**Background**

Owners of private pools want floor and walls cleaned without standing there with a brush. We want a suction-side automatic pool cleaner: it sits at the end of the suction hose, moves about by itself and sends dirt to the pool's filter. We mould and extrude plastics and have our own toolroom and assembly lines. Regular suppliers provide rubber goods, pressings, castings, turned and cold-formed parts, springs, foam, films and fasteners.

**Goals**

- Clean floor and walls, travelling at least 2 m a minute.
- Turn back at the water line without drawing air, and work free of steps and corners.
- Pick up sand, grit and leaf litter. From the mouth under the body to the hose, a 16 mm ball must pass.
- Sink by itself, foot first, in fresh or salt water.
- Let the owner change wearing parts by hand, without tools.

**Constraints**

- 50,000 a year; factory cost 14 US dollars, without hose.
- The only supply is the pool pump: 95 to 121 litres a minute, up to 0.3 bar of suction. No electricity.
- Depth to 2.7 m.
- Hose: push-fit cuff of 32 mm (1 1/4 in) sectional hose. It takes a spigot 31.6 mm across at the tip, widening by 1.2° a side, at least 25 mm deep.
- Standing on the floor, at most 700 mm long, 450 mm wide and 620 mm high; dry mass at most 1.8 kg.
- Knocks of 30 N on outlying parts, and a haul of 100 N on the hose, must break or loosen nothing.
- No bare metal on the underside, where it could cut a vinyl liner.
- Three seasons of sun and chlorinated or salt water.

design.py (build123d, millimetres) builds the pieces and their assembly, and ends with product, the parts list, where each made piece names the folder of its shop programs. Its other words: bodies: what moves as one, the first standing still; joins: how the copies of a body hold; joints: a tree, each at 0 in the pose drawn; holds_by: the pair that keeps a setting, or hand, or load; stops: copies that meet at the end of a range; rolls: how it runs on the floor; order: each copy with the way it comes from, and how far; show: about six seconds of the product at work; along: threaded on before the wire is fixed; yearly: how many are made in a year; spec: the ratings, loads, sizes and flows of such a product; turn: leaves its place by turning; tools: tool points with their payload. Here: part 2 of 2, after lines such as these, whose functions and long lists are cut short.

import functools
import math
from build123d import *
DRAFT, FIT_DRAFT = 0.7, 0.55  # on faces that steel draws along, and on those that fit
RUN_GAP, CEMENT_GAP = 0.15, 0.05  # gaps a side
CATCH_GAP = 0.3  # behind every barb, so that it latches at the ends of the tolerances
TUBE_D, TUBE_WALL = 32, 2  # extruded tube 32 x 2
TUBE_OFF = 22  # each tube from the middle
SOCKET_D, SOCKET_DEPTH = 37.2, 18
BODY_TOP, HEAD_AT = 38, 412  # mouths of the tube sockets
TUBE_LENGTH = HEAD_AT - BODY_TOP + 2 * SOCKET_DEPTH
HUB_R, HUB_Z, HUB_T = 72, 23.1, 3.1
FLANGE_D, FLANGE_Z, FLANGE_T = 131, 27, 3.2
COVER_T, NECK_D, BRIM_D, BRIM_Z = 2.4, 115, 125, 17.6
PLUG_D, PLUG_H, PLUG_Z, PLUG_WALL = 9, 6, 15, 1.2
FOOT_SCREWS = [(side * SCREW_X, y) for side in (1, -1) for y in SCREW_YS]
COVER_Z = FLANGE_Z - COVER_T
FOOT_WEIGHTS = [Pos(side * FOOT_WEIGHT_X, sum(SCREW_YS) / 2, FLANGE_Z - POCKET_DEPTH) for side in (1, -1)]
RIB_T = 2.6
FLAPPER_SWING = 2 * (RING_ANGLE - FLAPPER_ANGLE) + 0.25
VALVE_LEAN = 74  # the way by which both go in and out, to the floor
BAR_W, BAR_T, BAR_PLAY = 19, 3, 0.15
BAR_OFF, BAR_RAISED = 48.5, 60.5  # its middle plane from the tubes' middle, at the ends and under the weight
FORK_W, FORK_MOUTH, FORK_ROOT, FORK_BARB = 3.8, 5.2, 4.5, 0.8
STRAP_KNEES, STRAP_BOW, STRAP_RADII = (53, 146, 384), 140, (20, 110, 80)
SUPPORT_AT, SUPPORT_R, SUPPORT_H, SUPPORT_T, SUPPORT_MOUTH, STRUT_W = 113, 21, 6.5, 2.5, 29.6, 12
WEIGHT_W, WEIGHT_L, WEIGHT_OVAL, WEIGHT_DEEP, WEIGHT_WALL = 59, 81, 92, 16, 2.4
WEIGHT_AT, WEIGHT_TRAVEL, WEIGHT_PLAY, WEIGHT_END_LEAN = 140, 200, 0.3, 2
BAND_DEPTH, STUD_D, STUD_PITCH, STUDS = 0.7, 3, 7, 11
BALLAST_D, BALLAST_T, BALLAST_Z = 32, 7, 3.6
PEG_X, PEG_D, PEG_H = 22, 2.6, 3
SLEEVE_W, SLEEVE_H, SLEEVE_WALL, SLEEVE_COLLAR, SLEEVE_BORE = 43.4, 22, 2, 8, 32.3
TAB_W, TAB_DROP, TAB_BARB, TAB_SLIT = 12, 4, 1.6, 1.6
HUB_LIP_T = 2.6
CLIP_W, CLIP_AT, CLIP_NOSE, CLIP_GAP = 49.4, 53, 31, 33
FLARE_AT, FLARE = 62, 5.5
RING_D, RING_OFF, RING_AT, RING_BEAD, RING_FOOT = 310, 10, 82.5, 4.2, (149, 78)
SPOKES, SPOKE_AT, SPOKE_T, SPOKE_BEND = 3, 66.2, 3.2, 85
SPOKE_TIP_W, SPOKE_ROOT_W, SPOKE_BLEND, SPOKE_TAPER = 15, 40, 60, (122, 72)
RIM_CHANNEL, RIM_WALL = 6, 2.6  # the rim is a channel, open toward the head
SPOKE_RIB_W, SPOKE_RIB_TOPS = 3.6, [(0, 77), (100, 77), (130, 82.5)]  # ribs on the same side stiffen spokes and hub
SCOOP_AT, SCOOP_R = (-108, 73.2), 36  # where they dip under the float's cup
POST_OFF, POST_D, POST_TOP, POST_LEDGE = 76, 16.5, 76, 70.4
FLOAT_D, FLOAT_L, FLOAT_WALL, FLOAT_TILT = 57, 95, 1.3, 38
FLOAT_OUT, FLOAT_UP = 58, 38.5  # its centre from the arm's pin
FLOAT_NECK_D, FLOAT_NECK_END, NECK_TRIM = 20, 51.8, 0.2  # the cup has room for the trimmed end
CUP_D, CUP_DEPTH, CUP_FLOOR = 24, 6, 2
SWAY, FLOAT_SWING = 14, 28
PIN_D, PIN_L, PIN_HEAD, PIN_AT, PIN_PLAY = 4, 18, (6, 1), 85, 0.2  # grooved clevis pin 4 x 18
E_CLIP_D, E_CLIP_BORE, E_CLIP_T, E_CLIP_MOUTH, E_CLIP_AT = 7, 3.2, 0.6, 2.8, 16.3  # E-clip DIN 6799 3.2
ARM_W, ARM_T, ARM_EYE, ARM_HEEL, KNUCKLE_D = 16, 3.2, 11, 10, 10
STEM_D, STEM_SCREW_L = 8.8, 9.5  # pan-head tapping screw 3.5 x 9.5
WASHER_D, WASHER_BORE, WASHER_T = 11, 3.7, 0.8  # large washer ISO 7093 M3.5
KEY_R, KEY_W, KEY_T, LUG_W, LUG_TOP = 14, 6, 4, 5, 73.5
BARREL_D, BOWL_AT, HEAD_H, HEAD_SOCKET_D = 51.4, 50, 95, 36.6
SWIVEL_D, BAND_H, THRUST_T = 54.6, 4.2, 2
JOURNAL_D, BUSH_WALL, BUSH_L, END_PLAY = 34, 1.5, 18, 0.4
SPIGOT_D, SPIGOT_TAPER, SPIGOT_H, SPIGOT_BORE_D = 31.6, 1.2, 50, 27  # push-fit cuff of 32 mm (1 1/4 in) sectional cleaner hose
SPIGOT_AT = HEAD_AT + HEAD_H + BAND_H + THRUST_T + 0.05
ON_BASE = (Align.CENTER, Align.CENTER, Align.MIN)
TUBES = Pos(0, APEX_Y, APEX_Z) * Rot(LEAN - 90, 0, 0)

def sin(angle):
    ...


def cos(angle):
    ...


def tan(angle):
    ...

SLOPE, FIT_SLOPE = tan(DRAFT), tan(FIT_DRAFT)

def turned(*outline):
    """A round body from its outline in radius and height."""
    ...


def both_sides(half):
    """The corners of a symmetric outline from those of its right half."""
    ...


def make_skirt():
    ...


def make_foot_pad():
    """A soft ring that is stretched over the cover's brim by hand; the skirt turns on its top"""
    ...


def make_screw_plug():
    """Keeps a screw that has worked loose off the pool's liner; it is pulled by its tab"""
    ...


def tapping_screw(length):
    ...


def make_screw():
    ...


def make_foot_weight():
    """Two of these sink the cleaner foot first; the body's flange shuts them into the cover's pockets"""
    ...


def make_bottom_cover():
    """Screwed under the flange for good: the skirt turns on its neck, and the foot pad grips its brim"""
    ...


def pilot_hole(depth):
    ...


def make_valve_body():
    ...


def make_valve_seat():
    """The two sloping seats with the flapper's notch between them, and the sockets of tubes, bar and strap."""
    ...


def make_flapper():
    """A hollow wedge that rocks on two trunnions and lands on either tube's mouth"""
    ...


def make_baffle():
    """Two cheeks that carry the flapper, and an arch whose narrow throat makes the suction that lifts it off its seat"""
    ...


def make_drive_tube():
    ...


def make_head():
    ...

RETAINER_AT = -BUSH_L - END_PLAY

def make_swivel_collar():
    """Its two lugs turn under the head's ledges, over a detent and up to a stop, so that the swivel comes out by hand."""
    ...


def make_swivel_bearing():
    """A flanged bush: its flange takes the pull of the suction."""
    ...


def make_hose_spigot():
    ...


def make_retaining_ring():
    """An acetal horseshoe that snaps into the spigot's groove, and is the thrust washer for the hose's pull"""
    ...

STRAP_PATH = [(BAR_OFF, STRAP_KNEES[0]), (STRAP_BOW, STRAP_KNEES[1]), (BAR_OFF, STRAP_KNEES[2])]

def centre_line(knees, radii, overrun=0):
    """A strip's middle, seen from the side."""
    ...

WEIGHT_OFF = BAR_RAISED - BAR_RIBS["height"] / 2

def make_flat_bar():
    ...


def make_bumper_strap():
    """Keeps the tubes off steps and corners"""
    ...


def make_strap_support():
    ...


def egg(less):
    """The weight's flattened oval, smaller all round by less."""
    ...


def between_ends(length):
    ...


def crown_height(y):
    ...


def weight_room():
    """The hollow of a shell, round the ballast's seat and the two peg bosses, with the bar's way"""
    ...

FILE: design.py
@functools.cache
def make_weight_shell():
    with BuildPart() as shell:
        add(egg(0))
        add(between_ends(WEIGHT_L), mode=Mode.INTERSECT)
        with BuildPart(mode=Mode.SUBTRACT) as band:
            with BuildSketch(Plane.XZ):
                with Locations((0, WEIGHT_DEEP + 2)):
                    Trapezoid(BAR_W + 1, WEIGHT_DEEP - 1, 88, rotation=180, align=(Align.CENTER, Align.MIN))
            extrude(amount=WEIGHT_OVAL, both=True)
            add(egg(BAND_DEPTH), mode=Mode.SUBTRACT)
        with Locations([(0, y, crown_height(y)) for y in ((i - STUDS // 2) * STUD_PITCH for i in range(STUDS))]):
            add(turned((0, -1.3), (STUD_D / 2 + 0.3, -1.3), (STUD_D / 2 - 0.5, 0.6), (0, 0.6)))
        add(weight_room(), mode=Mode.SUBTRACT)
        with Locations((PEG_X, 0)):
            add(turned((0, 0), (PEG_D / 2, 0), (PEG_D / 2 - 0.05, 0.4 - PEG_H), (PEG_D / 2 - 0.4, -PEG_H), (0, -PEG_H)))
    return shell.part


def make_ballast():
    with BuildPart() as ballast:
        Cylinder(BALLAST_D / 2, BALLAST_T, align=ON_BASE)
    return ballast.part


# ---------------------------------------------------------------- deflector and float

CATCH_AT = CLIP_AT - 1
LEDGE_AT = BODY_TOP + SLEEVE_H
SLEEVE_INSIDE = SLEEVE_W - 2 * SLEEVE_WALL - 0.6 + 2 * (SLEEVE_H - SLEEVE_WALL) * SLOPE


def sleeve_bore():
    bore = SLEEVE_BORE / 2
    return turned((0, 0), (bore + 0.5, 0), (bore + 0.1, 0.5), (bore, SLEEVE_COLLAR), (0, SLEEVE_COLLAR))


def make_clip_sleeve():
    bore = SLEEVE_BORE / 2
    with BuildPart() as sleeve:
        with BuildSketch():
            SlotCenterToCenter(2 * TUBE_OFF, SLEEVE_W, rotation=90)
        extrude(amount=SLEEVE_H, taper=DRAFT)
        with BuildSketch(Plane.XY.offset(SLEEVE_WALL)):
            SlotCenterToCenter(2 * TUBE_OFF, SLEEVE_W - 2 * SLEEVE_WALL - 0.6, rotation=90)
        extrude(amount=SLEEVE_H, taper=-DRAFT, mode=Mode.SUBTRACT)
        with Locations((0, TUBE_OFF), (0, -TUBE_OFF)):
            add(turned((0, 0), (bore + 1.6, 0), (bore + 1.4, SLEEVE_COLLAR), (0, SLEEVE_COLLAR)))
            add(sleeve_bore(), mode=Mode.SUBTRACT)
        add(catch_windows(), mode=Mode.SUBTRACT)
    return sleeve.part


def catch_windows():
    """Where the deflector's tabs catch in the sleeve"""
    with BuildPart() as windows:
        with Locations([(side * SLEEVE_W / 2, 0, CATCH_AT + CATCH_GAP - BODY_TOP) for side in (1, -1)]):
            Box(4 * SLEEVE_WALL, TAB_W + 0.6, TAB_DROP, align=(Align.CENTER, Align.CENTER, Align.MAX))
    return windows.part


def clip_outline(width):
    with BuildSketch() as outline:
        with Locations((0, (TUBE_OFF - CLIP_NOSE) / 2)):
            SlotCenterToCenter(TUBE_OFF + CLIP_NOSE, width, rotation=90)
    return outline.sketch


def clip_prism(width, start, end, taper):
    """A length of the hub's oval that is width across at start and widens upward."""
    with BuildPart() as prism:
        extrude(Pos(0, 0, start) * clip_outline(width), amount=end - start, taper=-taper)
    return prism.part


def dish_line(lift):
    """The spokes' middle, from the ring's centre out to the foot of its rim."""
    low, high = SPOKE_AT + SPOKE_T / 2 + lift, RING_FOOT[1] + lift
    turn = ((SPOKE_BEND + RING_FOOT[0]) / 2, (low + high) / 2)
    with BuildLine() as line:
        Line((0, low), (SPOKE_BEND, low))
        TangentArc((SPOKE_BEND, low), turn, tangent=(1, 0))
        TangentArc((RING_FOOT[0], high), turn, tangent=(-1, 0))
    return line.edges()


RING_AXIS = Axis((0, -RING_OFF, 0), (0, 0, 1))


def star_outline(less=0.0):
    """Three spokes, blended into the hub's brim."""
    with BuildSketch() as star:
        add(clip_outline(CLIP_W + 2 * FLARE))
        with Locations((0, -RING_OFF)):
            with PolarLocations(0, SPOKES):
                Polygon(*both_sides([(SPOKE_TIP_W / 2, -RING_D / 2), (SPOKE_TIP_W / 2, -SPOKE_TAPER[0]), (SPOKE_ROOT_W / 2, -SPOKE_TAPER[1]), (SPOKE_ROOT_W / 2, 0)]), align=None)
        offset(amount=SPOKE_BLEND)
        offset(amount=-SPOKE_BLEND - less)
    return star.sketch


def spokes():
    with BuildPart() as star:
        with BuildSketch(Plane.XZ.offset(RING_OFF)):
            with BuildLine():
                for lift in (-SPOKE_T / 2, SPOKE_T / 2):
                    add(dish_line(lift))
                Line((0, SPOKE_AT), (0, SPOKE_AT + SPOKE_T))
                Line(*[(RING_FOOT[0], RING_FOOT[1] + side * SPOKE_T / 2) for side in (1, -1)])
            make_face()
        revolve(axis=RING_AXIS)
        extrude(star_outline(), amount=RING_AT, mode=Mode.INTERSECT)
    return star.part


def spoke_ribs():
    """They follow the star's edge from the rim to the hub"""
    inset, base = 0.4, Pos(0, 0, SPOKE_AT)
    with BuildPart() as ribs:
        with BuildSketch(Plane.XZ.offset(RING_OFF)):
            with BuildLine():
                add(dish_line(0))
                Polyline((0, SPOKE_AT + SPOKE_T / 2), *SPOKE_RIB_TOPS, (RING_FOOT[0] - RIM_CHANNEL + 1, RING_AT), (RING_FOOT[0] - RIM_CHANNEL + 1, RING_FOOT[1] + 0.5), RING_FOOT)
            make_face()
        revolve(axis=RING_AXIS)
        extrude(base * star_outline(inset), amount=RING_AT - SPOKE_AT + 1, taper=DRAFT, mode=Mode.INTERSECT)
        extrude(base * star_outline(inset + SPOKE_RIB_W), amount=RING_AT - SPOKE_AT + 1, taper=-DRAFT, mode=Mode.SUBTRACT)
        with Locations(Pos(0, SCOOP_AT[0], SCOOP_AT[1] + SCOOP_R) * Rot(0, 90, 0)):
            Cylinder(SCOOP_R, 2 * SPOKE_ROOT_W, mode=Mode.SUBTRACT)
    return ribs.part


def rim():
    """A flared channel whose outer wall swells to a bead; its round is made of narrow bevels"""
    (r, z), edge, top = RING_FOOT, RING_D / 2, RING_AT + RING_BEAD / 2
    inner, floor = r - RIM_CHANNEL, z - 2
    with BuildPart() as hoop:
        with BuildSketch(Plane.XZ):
            Polygon((inner, floor + 0.8), (inner + 0.8, floor), (r + 0.8, floor), (edge - 0.5, RING_AT - 1.4), (edge, RING_AT), (edge - 0.02, RING_AT + 1), (edge - 0.4, top - 0.5),
                    (edge - 1.3, top), (edge - 2.6, top), (edge - RING_BEAD + 0.5, top - 0.6), (r - 1, floor + SPOKE_T), (inner + RIM_WALL + 0.2, floor + SPOKE_T),
                    (inner + RIM_WALL, top), (inner + 0.15, top), align=None)
        revolve(axis=Axis.Z)
    return hoop.part


CLIP_BORE, BAR_SLOT = SLEEVE_W + 0.2, BAR_W + 2 * FORK_BARB + 0.6


def tab_pocket():
    """The room above both tabs' barbs"""
    with BuildPart() as pocket:
        with BuildSketch(Plane.XY.offset(CATCH_AT)):
            Rectangle(CLIP_BORE + 0.2, 2 * TAB_W)
        extrude(amount=SPOKE_AT - CATCH_AT, taper=-DRAFT)
        with BuildSketch(Plane.XY.offset(CATCH_AT)):
            Rectangle(2 * CLIP_BORE, TAB_W + 1)
        extrude(amount=SPOKE_AT - CATCH_AT, taper=-3, mode=Mode.INTERSECT)
    return pocket.part


def hub_ways():
    """The hollow of the flare, and the U by which the hub comes off tubes and bar once its tabs are spread"""
    floor, top, width, flare = FLARE_AT + 0.4, SPOKE_AT + SPOKE_T - 1, CLIP_BORE - 2.5, 42
    with BuildPart() as ways:
        add(clip_prism(width, floor, top, flare))
        add(clip_prism(width + 2 * (top - floor) * tan(flare), top, RING_AT, 1))
        with BuildSketch(Plane.XY.offset(LEDGE_AT)):
            SlotCenterToCenter(2 * TUBE_OFF, TUBE_D + 0.6, rotation=90)
            Rectangle(BAR_SLOT, BAR_OFF + BAR_T / 2 + 0.5, align=(Align.CENTER, Align.MAX))
        extrude(amount=floor - LEDGE_AT + 1)
        with BuildSketch(Plane.XY.offset(CLIP_AT)):
            with Locations((0, TUBE_OFF)):
                Rectangle(CLIP_GAP, CLIP_W, align=(Align.CENTER, Align.MIN))
        extrude(amount=RING_AT - CLIP_AT, taper=-3)
    return ways.part


@functools.cache
def make_deflector():
    with BuildPart() as deflector:
        add(spokes())
        add(spoke_ribs())
        with Locations((0, -RING_OFF)):
            add(rim())

        # the hub: a collar over the sleeve, flared up to the spokes
        add(clip_prism(CLIP_W - 2 * (FLARE_AT - CLIP_AT) * tan(1), CLIP_AT, FLARE_AT, 1))
        add(clip_prism(CLIP_W, FLARE_AT, SPOKE_AT, 50))
        add(clip_prism(CLIP_BORE + 0.2, CLIP_AT, LEDGE_AT, -DRAFT), mode=Mode.SUBTRACT)
        with BuildSketch(Plane.XY.offset(LEDGE_AT)):  # a lip inside the sleeve keeps the legs of the U from spreading
            SlotCenterToCenter(2 * TUBE_OFF, SLEEVE_INSIDE - 2 * RUN_GAP, rotation=90)
            SlotCenterToCenter(2 * TUBE_OFF, SLEEVE_INSIDE - 2 * RUN_GAP - 2 * HUB_LIP_T, rotation=90, mode=Mode.SUBTRACT)
            Rectangle(SLEEVE_W, TAB_W + 2 * TAB_SLIT + 0.4, mode=Mode.SUBTRACT)
            Rectangle(BAR_SLOT, 2 * BAR_OFF, mode=Mode.SUBTRACT)
        extrude(amount=CLIP_AT - LEDGE_AT, taper=DRAFT)
        add(hub_ways(), mode=Mode.SUBTRACT)

        # two side tabs
        inner, outer = CLIP_BORE / 2, CLIP_W / 2 - (FLARE_AT - CLIP_AT) * tan(1)
        with BuildSketch(Plane.XZ):
            for side in (1, -1):
                Polygon(*[(side * x, z) for x, z in [(outer, CLIP_AT), (inner, CLIP_AT), (inner, CATCH_AT), (inner - TAB_BARB, CATCH_AT), (inner - TAB_BARB, CATCH_AT - 0.4),
                                                      (inner - 0.2, CLIP_AT - TAB_DROP), (outer - 0.1, CLIP_AT - TAB_DROP)][::side]], align=None)
        extrude(amount=TAB_W / 2, both=True)
        with BuildSketch(Plane.XY.offset(CLIP_AT)):
            with GridLocations(CLIP_W - 2, TAB_W + TAB_SLIT + 0.2, 2, 2):
                Rectangle(6, TAB_SLIT + 0.2)
        extrude(amount=LEDGE_AT - CLIP_AT, taper=1, mode=Mode.SUBTRACT)
        add(tab_pocket(), mode=Mode.SUBTRACT)

        # the float's post and the two lugs that end its sway
        with Locations((0, -POST_OFF)):
            add(turned((0, SPOKE_AT + 1), (POST_D / 2 + 0.15, SPOKE_AT + 1), (POST_D / 2, POST_TOP), (0, POST_TOP)))
            add(post_bore(), mode=Mode.SUBTRACT)
        lug_off = (KEY_W + LUG_W) / 2 - (POST_TOP - SPOKE_AT - 1) * FIT_SLOPE + 0.02
        with BuildSketch(Plane.XY.offset(SPOKE_AT + 1)):
            with Locations([Pos(0, -POST_OFF) * Rot(0, 0, side * SWAY) * Pos(side * lug_off, -KEY_R) for side in (1, -1)]):
                Rectangle(LUG_W, KEY_T)
        extrude(amount=LUG_TOP - SPOKE_AT - 1, taper=FIT_DRAFT)
    return deflector.part


def post_bore():
    bore, under = STEM_D / 2 + RUN_GAP, WASHER_D / 2 + 0.5
    return turned((0, SPOKE_AT - 1), (under + 0.1, SPOKE_AT - 1), (under, POST_LEDGE), (bore - 0.06, POST_LEDGE), (bore, POST_TOP - 0.5), (bore + 0.5, POST_TOP), (0, POST_TOP))


SEAT_DROP = ARM_EYE / 2 + 0.2
STEM_TOP, STEM_END = POST_TOP + 0.05 - PIN_AT, POST_LEDGE - 0.3 - PIN_AT
ARM_GAP = ARM_W - 2 * ARM_T


def make_float_restrictor():
    """Sways in the deflector's post; its plate is both stops of the float's arm"""
    r, knuckle, toe = STEM_D / 2, KNUCKLE_D / 2, KEY_R + KEY_T / 2 + 0.5
    with BuildPart() as restrictor:
        with BuildSketch(Plane.XY.offset(STEM_TOP)):
            with Locations((0, (ARM_HEEL + 1 - toe) / 2)):
                RectangleRounded(ARM_W, ARM_HEEL + 1 + toe, 1.5)
        extrude(amount=-SEAT_DROP - STEM_TOP, taper=DRAFT)

        # the knuckle, and its gusset to the toe
        with BuildPart():
            with BuildSketch(Plane.YZ) as side:
                with Locations((0, -SEAT_DROP)):
                    Trapezoid(KNUCKLE_D + 0.3, SEAT_DROP + knuckle, 90 - DRAFT, align=(Align.CENTER, Align.MIN))
                fillet(side.vertices().group_by(Axis.Y)[-1], knuckle - 0.5)
            extrude(amount=ARM_W, both=True)
            with BuildSketch(Plane.XZ):
                with Locations((0, -SEAT_DROP)):
                    Trapezoid(ARM_GAP - 2 * PIN_PLAY, 2 * ARM_EYE, 90 - FIT_DRAFT, align=(Align.CENTER, Align.MIN))
            extrude(amount=KNUCKLE_D, both=True, mode=Mode.INTERSECT)
        with BuildSketch(Plane.YZ):
            Polygon((1 - toe, -SEAT_DROP), (1 - knuckle, -SEAT_DROP), (1 - knuckle, -1.5), align=None)
        extrude(amount=RIB_T / 2, both=True)

        # stem and key
        add(turned((0, STEM_TOP), (r, STEM_TOP), (r - 0.06, STEM_END + 0.4), (r - 0.4, STEM_END), (0, STEM_END)))
        with BuildSketch(Plane.XY.offset(STEM_TOP)):
            with Locations((0, -KEY_R)):
                Rectangle(KEY_W, KEY_T)
        extrude(amount=STEM_END - STEM_TOP, taper=FIT_DRAFT)

        add(Pos(0, 0, STEM_END) * pilot_hole(STEM_SCREW_L + 0.5), mode=Mode.SUBTRACT)
        with Locations(Rot(0, 90, 0)):
            Cylinder(PIN_D / 2 + RUN_GAP, 2 * ARM_W, mode=Mode.SUBTRACT)
    return restrictor.part


def make_float_washer():
    """Keeps the restrictor's stem in the post"""
    with BuildPart() as washer:
        Cylinder(WASHER_D / 2, WASHER_T, align=ON_BASE)
        Hole(WASHER_BORE / 2)
    return washer.part


def make_float_screw():
    return tapping_screw(STEM_SCREW_L)


FLOAT_ON_ARM = Pos(0, -FLOAT_OUT, FLOAT_UP) * Rot(FLOAT_TILT, 0, 0)
CUP_AT = FLOAT_ON_ARM * Pos(0, 0, -FLOAT_NECK_END - NECK_TRIM)
ARM_PIN = CUP_AT.inverse()
ARM_SIDE = Plane(ARM_PIN * Plane.YZ.location)


def on_cup(y, z):
    """A point of the cup, in the arm's side view."""
    at = (CUP_AT * Pos(0, y, z)).position
    return at.Y, at.Z


def cup_bore():
    r = FLOAT_NECK_D / 2
    return turned((0, 0), (r + CEMENT_GAP, 0), (r + CEMENT_GAP + CUP_DEPTH * FIT_SLOPE, CUP_DEPTH - 0.5), (r + 0.5, CUP_DEPTH), (0, CUP_DEPTH))


def arm_channel(reach):
    """The room between the arm's cheeks, under the cup and the web"""
    web_end, floor = -KNUCKLE_D / 2 - 2, -CUP_FLOOR - 0.2
    with BuildPart() as channel:
        with BuildSketch(ARM_SIDE):
            Polygon(on_cup(-reach, floor), on_cup(-reach, -reach), on_cup(reach, -reach), (reach, ARM_EYE), (web_end, ARM_EYE), (web_end, ARM_EYE / 2 - ARM_T),
                    on_cup(CUP_D / 2 - 2, floor), align=None)
        extrude(amount=ARM_W, both=True)
        with BuildSketch(Plane.XZ):
            Polygon(*both_sides([(ARM_GAP / 2 - (z - ARM_PIN.position.Z) * FIT_SLOPE, z) for z in (-2 * reach, reach)]), align=None)
        extrude(amount=2 * reach, both=True, mode=Mode.INTERSECT)
    return channel.part


def make_float_arm():
    """A channel astride the restrictor, on whose plate its toes and heels land; the float's neck is cemented into its cup, which seals it."""
    eye, sole = ARM_EYE / 2, SEAT_DROP + 0.03
    heel = (ARM_HEEL * cos(FLOAT_SWING) + sole * sin(FLOAT_SWING), ARM_HEEL * sin(FLOAT_SWING) - sole * cos(FLOAT_SWING))
    with BuildPart() as arm:
        with BuildSketch(ARM_SIDE):
            Polygon((-KEY_R - 4, -sole), (-KEY_R + 2, -sole), (0, -eye + 0.1), (eye * sin(FLOAT_SWING), 0.1 - eye * cos(FLOAT_SWING)), heel, (heel[0] - 1.5, heel[1] + 4), (0, eye + 0.3),
                    on_cup(CUP_D / 4, CUP_DEPTH - 1), on_cup(-CUP_D / 4, 0), on_cup(-CUP_D / 4, -CUP_FLOOR - 1.5), align=None)
        extrude(amount=ARM_W / 2, both=True, taper=FIT_DRAFT)
        add(turned((0, -CUP_FLOOR - 0.3), (CUP_D / 2 - 1, -CUP_FLOOR), (CUP_D / 2, 1 - CUP_FLOOR), (CUP_D / 2, CUP_DEPTH), (0, CUP_DEPTH)))
        add(cup_bore(), mode=Mode.SUBTRACT)
        add(arm_channel(FLOAT_OUT), mode=Mode.SUBTRACT)
        with Locations(ARM_PIN * Rot(0, 90, 0)):
            Cylinder(PIN_D / 2 + PIN_PLAY, 2 * ARM_W, mode=Mode.SUBTRACT)
    return arm.part


def float_shape(less, neck_end):
    with BuildPart() as shape:
        with BuildSketch(Plane.XZ):
            Ellipse(FLOAT_D / 2 - less, FLOAT_L / 2 - less)
            Rectangle(FLOAT_NECK_D - 2 * less, neck_end, align=(Align.CENTER, Align.MAX))
            split(bisect_by=Plane.YZ)
        revolve(axis=Axis.Z)
    return shape.part


def make_float():
    with BuildPart() as shell:
        add(float_shape(0, FLOAT_NECK_END))
        add(float_shape(FLOAT_WALL, FLOAT_NECK_END + 1), mode=Mode.SUBTRACT)
    return shell.part


def make_float_pin():
    """It lies loose in arm and knuckle, so that neither is under stress in the pool's water"""
    r, groove, (head_d, head_h) = PIN_D / 2, E_CLIP_BORE / 2, PIN_HEAD
    beyond = E_CLIP_AT + E_CLIP_T + 0.05
    with BuildPart() as pin:
        add(turned((0, -head_h), (head_d / 2 - 0.4, -head_h), (head_d / 2, 0.4 - head_h), (head_d / 2, 0), (r, 0), (r, E_CLIP_AT), (groove, E_CLIP_AT), (groove, beyond),
                   (r, beyond), (r, PIN_L - 0.4), (r - 0.4, PIN_L), (0, PIN_L)))
    return pin.part


def make_pin_clip():
    with BuildPart() as clip:
        with BuildSketch():
            Circle(E_CLIP_D / 2)
            Circle(E_CLIP_BORE / 2, mode=Mode.SUBTRACT)
            Rectangle(E_CLIP_D, E_CLIP_MOUTH, align=(Align.MIN, Align.CENTER), mode=Mode.SUBTRACT)
        extrude(amount=E_CLIP_T)
    return clip.part


# ---------------------------------------------------------------- assembly

WEIGHT = TUBES * Pos(0, -WEIGHT_OFF, WEIGHT_AT) * Rot(90, 0, 0)
PIVOT = TUBES * Pos(0, -POST_OFF, PIN_AT) * Rot(0, 0, SWAY)
PIN = PIVOT * Rot(0, 90, 0) * Pos(0, 0, -ARM_W / 2)

if __name__ == "__main__":
    screw, plug, tube, shell, ballast = make_screw(), make_screw_plug(), make_drive_tube(), make_weight_shell(), make_ballast()
    assembly = Compound(children=[
        Location() * make_valve_body(),  # Valve body-1
        TUBES * make_valve_seat(),  # Valve seat-1
        TUBES * Rot(FLAPPER_SWING / 2, 0, 0) * make_flapper(),  # Flapper-1
        TUBES * make_baffle(),  # Baffle-1
        Location() * make_bottom_cover(),  # Bottom cover-1
        *[place * make_foot_weight() for place in FOOT_WEIGHTS],  # Foot weight
        Location() * make_skirt(),  # Skirt-1
        Location() * make_foot_pad(),  # Foot pad-1
        *[Pos(x, y, COVER_Z) * Rot(180, 0, 0) * screw for x, y in FOOT_SCREWS],  # Screw
        *[Pos(x, y, PLUG_Z) * plug for x, y in FOOT_SCREWS],  # Screw plug
        *[TUBES * Pos(0, y, BODY_TOP - SOCKET_DEPTH) * tube for y in (-TUBE_OFF, TUBE_OFF)],  # Drive tube
        TUBES * Pos(0, 0, BODY_TOP) * make_clip_sleeve(),  # Clip sleeve-1
        TUBES * make_deflector(),  # Deflector-1
        TUBES * make_flat_bar(),  # Flat bar-1
        TUBES * make_bumper_strap(),  # Bumper strap-1
        TUBES * Pos(0, TUBE_OFF, SUPPORT_AT) * make_strap_support(),  # Strap support-1
        *[WEIGHT * Rot(0, turn, 0) * shell for turn in (0, 180)],  # Weight shell
        *[WEIGHT * Rot(0, turn, 0) * Pos(0, 0, BALLAST_Z) * ballast for turn in (0, 180)],  # Ballast
        PIVOT * make_float_restrictor(),  # Float restrictor-1
        PIVOT * Pos(0, 0, STEM_END - WASHER_T) * make_float_washer(),  # Float washer-1
        PIVOT * Pos(0, 0, STEM_END - WASHER_T) * Rot(180, 0, 0) * make_float_screw(),  # Float screw-1
        PIN * make_float_pin(),  # Float pin-1
        PIN * Pos(0, 0, E_CLIP_AT) * make_pin_clip(),  # Pin clip-1
        PIVOT * CUP_AT * make_float_arm(),  # Float arm-1
        PIVOT * FLOAT_ON_ARM * make_float(),  # Float-1
        TUBES * Pos(0, 0, HEAD_AT) * make_head(),  # Head-1
        TUBES * Pos(0, 0, HEAD_AT + HEAD_H) * make_swivel_collar(),  # Swivel collar-1
        TUBES * Pos(0, 0, HEAD_AT + HEAD_H + BAND_H) * make_swivel_bearing(),  # Swivel bearing-1
        TUBES * Pos(0, 0, SPIGOT_AT) * make_hose_spigot(),  # Hose spigot-1
        TUBES * Pos(0, 0, SPIGOT_AT + RETAINER_AT) * make_retaining_ring(),  # Retaining ring-1
    ])


def point(frame, x=0, y=0, z=0):
    return list((frame * Pos(x, y, z)).position)


def way(frame, x=0, y=0, z=0):
    return list((frame * Pos(x, y, z)).position - frame.position)


def made(folder, material, finish):
    return {"folder": folder, "material": material, "finish": finish}


PALE, TEAL, DARK_TEAL = "#86c8f8 plastic", "#2fb8d8 plastic", "#209cb6 plastic"
ALONG, ABOVE, DOWN = way(TUBES, z=1), way(TUBES, y=-1), [0, 0, -1]
BEATS, STEP = 24, 12
STRAP_CREST = centre_line(STRAP_PATH, STRAP_RADII).closest_points(Vertex(100 * STRAP_BOW, STRAP_KNEES[1], 0))[0]
KNOCK, HOSE_PULL = 30, 100  # newtons: against a step or the pool's edge, and when it is hauled out by the hose

# Nothing is electric: the pool pump's suction, 95 to 121 l/min, is the only supply.
# The water runs through the skirt's pleats and scallops (2,400 mm2), between the treads (2,600), through the baffle's throat (425) and up one tube (615).
# At 108 l/min the throat puts 10 kPa of suction on the flapper's open face: 1.25 N m against the 1.0 N m with which the shut tube holds it, so it cannot rest.
# Under water the cleaner weighs about 1 N, and it sinks foot first even while the skirt's pleats still hold air.
# Skirt, foot pad, baffle, flapper, deflector, bar, strap and swivel come off by hand.
# All plastics are grades that bear sun and chlorine; the TPU of skirt and foot pad is 85 Shore A, that of the flapper 55 Shore D
product = {
    "name": "Suction-side pool cleaner",
    "yearly": 50000,

    "pieces": {
        "Valve body": made("valve_body", "ASA", PALE),
        "Valve seat": made("valve_seat", "ASA", PALE),
        "Flapper": made("flapper", "TPU", "white plastic"),
        "Baffle": made("baffle", "PP", DARK_TEAL),
        "Bottom cover": made("bottom_cover", "ASA", DARK_TEAL),
        "Foot weight": made("foot_weight", "stainless steel 316", "stainless steel"),
        "Skirt": made("skirt", "TPU", TEAL),
        "Foot pad": made("foot_pad", "TPU", TEAL),
        "Screw": {"bought": "TAPPING 3.5x16", "material": "stainless steel 316"},
        "Screw plug": made("screw_plug", "LDPE", TEAL),
        "Drive tube": made("drive_tube", "ASA", DARK_TEAL),
        "Clip sleeve": made("clip_sleeve", "ASA", DARK_TEAL),
        "Deflector": made("deflector", "PP", DARK_TEAL),
        "Flat bar": made("flat_bar", "PP", "#98d6fc plastic"),
        "Bumper strap": made("bumper_strap", "PP", "#98d6fc plastic"),
        "Strap support": made("strap_support", "PP", PALE),
        "Weight shell": made("weight_shell", "ASA", TEAL),
        "Ballast": made("ballast", "stainless steel 316", "stainless steel"),
        "Float restrictor": made("float_restrictor", "ASA", DARK_TEAL),
        "Float washer": {"bought": "large washer ISO7093 M3.5, 11 x 0.8, stainless", "material": "stainless steel 316"},
        "Float screw": {"bought": "TAPPING 3.5x9.5", "material": "stainless steel 316"},
        "Float pin": {"bought": "clevis pin 4 x 18 with groove for DIN 6799, stainless", "material": "stainless steel 316"},
        "Pin clip": {"bought": "DIN6799 3.2", "material": "stainless steel 316"},
        "Float arm": made("float_arm", "ASA", "#12606e plastic"),
        "Float": made("float", "ASA", TEAL),
        "Head": made("head", "ASA", PALE),
        "Swivel collar": made("swivel_collar", "ASA", PALE),
        "Swivel bearing": made("swivel_bearing", "acetal (POM)", "white plastic"),
        "Hose spigot": made("hose_spigot", "PP", PALE),
        "Retaining ring": made("retaining_ring", "acetal (POM)", "white plastic"),
    },
    "bodies": {
        "frame": ["Valve body-1"],
        "skirt": ["Skirt-1"],
        "flapper": ["Flapper-1"],
        "restrictor": ["Float restrictor-1", "Float washer-1", "Float screw-1", "Float pin-1", "Pin clip-1"],
        "float": ["Float arm-1", "Float-1"],
        "weight": ["Weight shell-1", "Weight shell-2", "Ballast-1", "Ballast-2"],
        "spigot": ["Hose spigot-1", "Retaining ring-1"],
    },
    "joins": [
        ["Valve seat-1", "Valve body-1", "glue"],  # all joints of ASA but the float's are pushed home dry, and thin solvent is wicked in from outside
        ["Baffle-1", "Valve body-1", "snap"],
        *[[f"Foot weight-{i}", "Bottom cover-1", "glue"] for i in (1, 2)],  # epoxy against rattling; the body's flange traps it
        ["Foot pad-1", "Bottom cover-1", "snap"],
        *[[f"Screw plug-{i}", "Bottom cover-1", "press"] for i in (1, 2, 3, 4)],  # with a barb in a groove
        *[[f"Drive tube-{i}", socket, "glue"] for i in (1, 2) for socket in ("Valve seat-1", "Head-1", "Clip sleeve-1")],
        ["Deflector-1", "Clip sleeve-1", "snap"],
        *[[strip, socket, "snap"] for strip in ("Flat bar-1", "Bumper strap-1") for socket in ("Valve seat-1", "Head-1")],
        *[["Strap support-1", held, "snap"] for held in ("Drive tube-2", "Bumper strap-1")],
        ["Weight shell-1", "Weight shell-2", "glue"],
        *[[f"Ballast-{i}", f"Weight shell-{i}", "glue"] for i in (1, 2)],  # epoxy against rattling; the closed shells trap it
        ["Pin clip-1", "Float pin-1", "snap"],
        ["Float-1", "Float arm-1", "glue"],  # bedded in gap-filling ASA cement, which seals the blown neck; each is leak tested under water
        ["Swivel collar-1", "Head-1", "snap"],  # the bayonet's detent
        ["Retaining ring-1", "Hose spigot-1", "snap"],
    ],
    "joints": [
        {"name": "skirt", "type": "hinge", "on": "frame", "moves": "skirt", "at": [0, 0, HUB_Z + HUB_T / 2], "axis": [0, 0, 1]},
        {"name": "flapper", "type": "hinge", "on": "frame", "moves": "flapper", "at": point(TUBES), "axis": [-1, 0, 0], "range": [0, FLAPPER_SWING], "holds_by": "load"},
        {"name": "float sway", "type": "hinge", "on": "frame", "moves": "restrictor", "at": point(TUBES, 0, -POST_OFF, POST_TOP - 3), "axis": ALONG,
         "range": [-2 * SWAY, 0], "holds_by": "load"},
        {"name": "float arm", "type": "hinge", "on": "restrictor", "moves": "float", "at": point(PIVOT), "axis": way(PIVOT, x=-1), "range": [0, FLOAT_SWING], "holds_by": "load"},
        {"name": "weight", "type": "slide", "on": "frame", "moves": "weight", "at": point(WEIGHT), "axis": ALONG, "range": [0, WEIGHT_TRAVEL], "holds_by": "load"},
        {"name": "swivel", "type": "hinge", "on": "frame", "moves": "spigot", "at": point(TUBES, z=SPIGOT_AT - BUSH_L / 2), "axis": ALONG},
    ],
    "stops": [
        *[{"joint": "flapper", "at": at, "between": ["Flapper-1", "Valve seat-1"]} for at in (0, FLAPPER_SWING)],
        *[{"joint": "float sway", "at": at, "between": ["Float restrictor-1", "Deflector-1"]} for at in (-2 * SWAY, 0)],
        *[{"joint": "float arm", "at": at, "between": ["Float arm-1", "Float restrictor-1"]} for at in (0, FLOAT_SWING)],
        *[{"joint": "weight", "at": at, "between": ["Weight shell-2", "Flat bar-1"]} for at in (0, WEIGHT_TRAVEL)],
    ],
    "order": [
        {"put": ["Valve body-1"]},
        {"put": ["Valve seat-1"], "from": ALONG, "travel": 100},
        {"group": "cover", "steps": [{"put": ["Bottom cover-1"]}, {"put": ["Foot weight-1", "Foot weight-2"], "from": [0, 0, 1], "travel": 20}]},
        {"put": ["@cover"], "from": DOWN, "travel": 15},
        {"put": [f"Screw-{i}" for i in (1, 2, 3, 4)], "from": DOWN, "travel": 40},
        {"put": [f"Screw plug-{i}" for i in (1, 2, 3, 4)], "from": DOWN, "travel": 15},
        {"group": "valve", "steps": [{"put": ["Baffle-1"]}, {"put": ["Flapper-1"], "from": ALONG, "travel": 90}]},
        {"put": ["@valve"], "from": [0, -cos(VALVE_LEAN), -sin(VALVE_LEAN)], "travel": 120},
        {"put": ["Skirt-1"], "from": DOWN, "travel": 30},
        {"put": ["Foot pad-1"], "from": DOWN, "travel": 30},
        {"put": ["Drive tube-1", "Drive tube-2"], "from": ALONG, "travel": 30},
        {"put": ["Clip sleeve-1"], "from": ALONG, "travel": TUBE_LENGTH},
        {"put": ["Bumper strap-1"], "from": ALONG, "travel": TUBE_LENGTH + 20},
        {"group": "float", "steps": [
            {"put": ["Float arm-1"]},
            {"put": ["Float-1"], "from": way(PIVOT * FLOAT_ON_ARM, z=1), "travel": 15},
            {"put": ["Float restrictor-1"], "from": way(PIVOT, z=-1), "travel": 20},
            {"put": ["Float pin-1"], "from": way(PIN, z=-1), "travel": 22},
            {"put": ["Pin clip-1"], "from": way(PIN, x=-1), "travel": 10},
        ]},
        {"group": "deflector", "steps": [
            {"put": ["Deflector-1"]},
            {"put": ["@float"], "from": ALONG, "travel": 40},
            {"put": ["Float washer-1"], "from": way(TUBES, z=-1), "travel": 12},
            {"put": ["Float screw-1"], "from": way(TUBES, z=-1), "travel": 20},
        ]},
        {"put": ["@deflector"], "from": ALONG, "travel": TUBE_LENGTH},
        {"put": ["Strap support-1"], "from": [-1, 0, 0], "travel": 40},
        {"group": "front shell", "steps": [{"put": ["Weight shell-1"]}, {"put": ["Ballast-1"], "from": way(TUBES, y=1), "travel": 20}]},
        {"group": "weight bar", "steps": [
            {"put": ["Weight shell-2"]},
            {"put": ["Ballast-2"], "from": ABOVE, "travel": 20},
            {"put": ["Flat bar-1"], "from": ABOVE, "travel": 20},
            {"put": ["@front shell"], "from": ABOVE, "travel": 20},
        ]},
        {"put": ["@weight bar"], "from": ALONG, "travel": TUBE_LENGTH + 20},
        {"put": ["Head-1"], "from": ALONG, "travel": 40},
        {"group": "swivel", "steps": [
            {"put": ["Swivel collar-1"]},
            {"put": ["Swivel bearing-1"], "from": ALONG, "travel": 25},
            {"put": ["Hose spigot-1"], "from": ALONG, "travel": 35},
            {"put": ["Retaining ring-1"], "from": ABOVE, "travel": 40},
        ]},
        {"put": ["@swivel"], "turn": {"at": point(TUBES, z=SPIGOT_AT), "axis": ALONG, "angle": -90}, "from": ALONG, "travel": 30},
    ],
    "rolls": {"along": [0, 1, 0], "wheels": []},  # it has no wheels: each beat slides it on, hose end first
    "tools": [{"on": "Foot pad-1", "at": [0, 0, BRIM_Z], "payload_kg": 0}],  # the suction mouth; dirt leaves by the hose
    "show": [
        {"move": {"roll": STEP * beat, "flapper": FLAPPER_SWING * (beat % 2), "skirt": 4 * beat, "swivel": 15 * beat,
                  "weight": WEIGHT_TRAVEL * sin(180 * beat / BEATS) ** 2,
                  "float arm": FLOAT_SWING * sin(180 * beat / BEATS),
                  "float sway": SWAY * (cos(360 * beat / BEATS) - 1)},
         "seconds": 0.25, "steady": True}
        for beat in range(1, BEATS + 1)
    ],
    "spec": {
        "grams": 1500,
        "depth_m": 2.7,
        "use": "wet, outdoor",
        # the 0.3 bar are suction, below the pool's pressure
        "flows": [{"of": "water", "bar": 0.3, "in": [0, 0, FLANGE_Z - 1], "out": point(TUBES, z=SPIGOT_AT + SPIGOT_H - 5), "open": {"flapper": at}, "bore": 16}
                  for at in (0, FLAPPER_SWING)],
        "loads": [  # all are brief; the only lasting load is the float's lift of 1.4 N
            *[{"on": "Float-1", "newtons": KNOCK, "way": push, "at": point(PIVOT * FLOAT_ON_ARM)} for push in ([1, 0, 0], ABOVE)],
            *[{"on": "Deflector-1", "newtons": KNOCK, "way": way(TUBES, z=-1), "at": point(TUBES, RING_D / 2 * sin(at), -RING_OFF - RING_D / 2 * cos(at), RING_AT)} for at in (0, 120, 180)],
            {"on": "Bumper strap-1", "newtons": KNOCK, "way": ABOVE, "at": point(TUBES, 0, STRAP_CREST.X + BAR_T / 2, STRAP_CREST.Y)},
            {"on": "Hose spigot-1", "newtons": HOSE_PULL, "way": ALONG, "at": point(TUBES, z=SPIGOT_AT + SPIGOT_H)},
        ],
    },
}
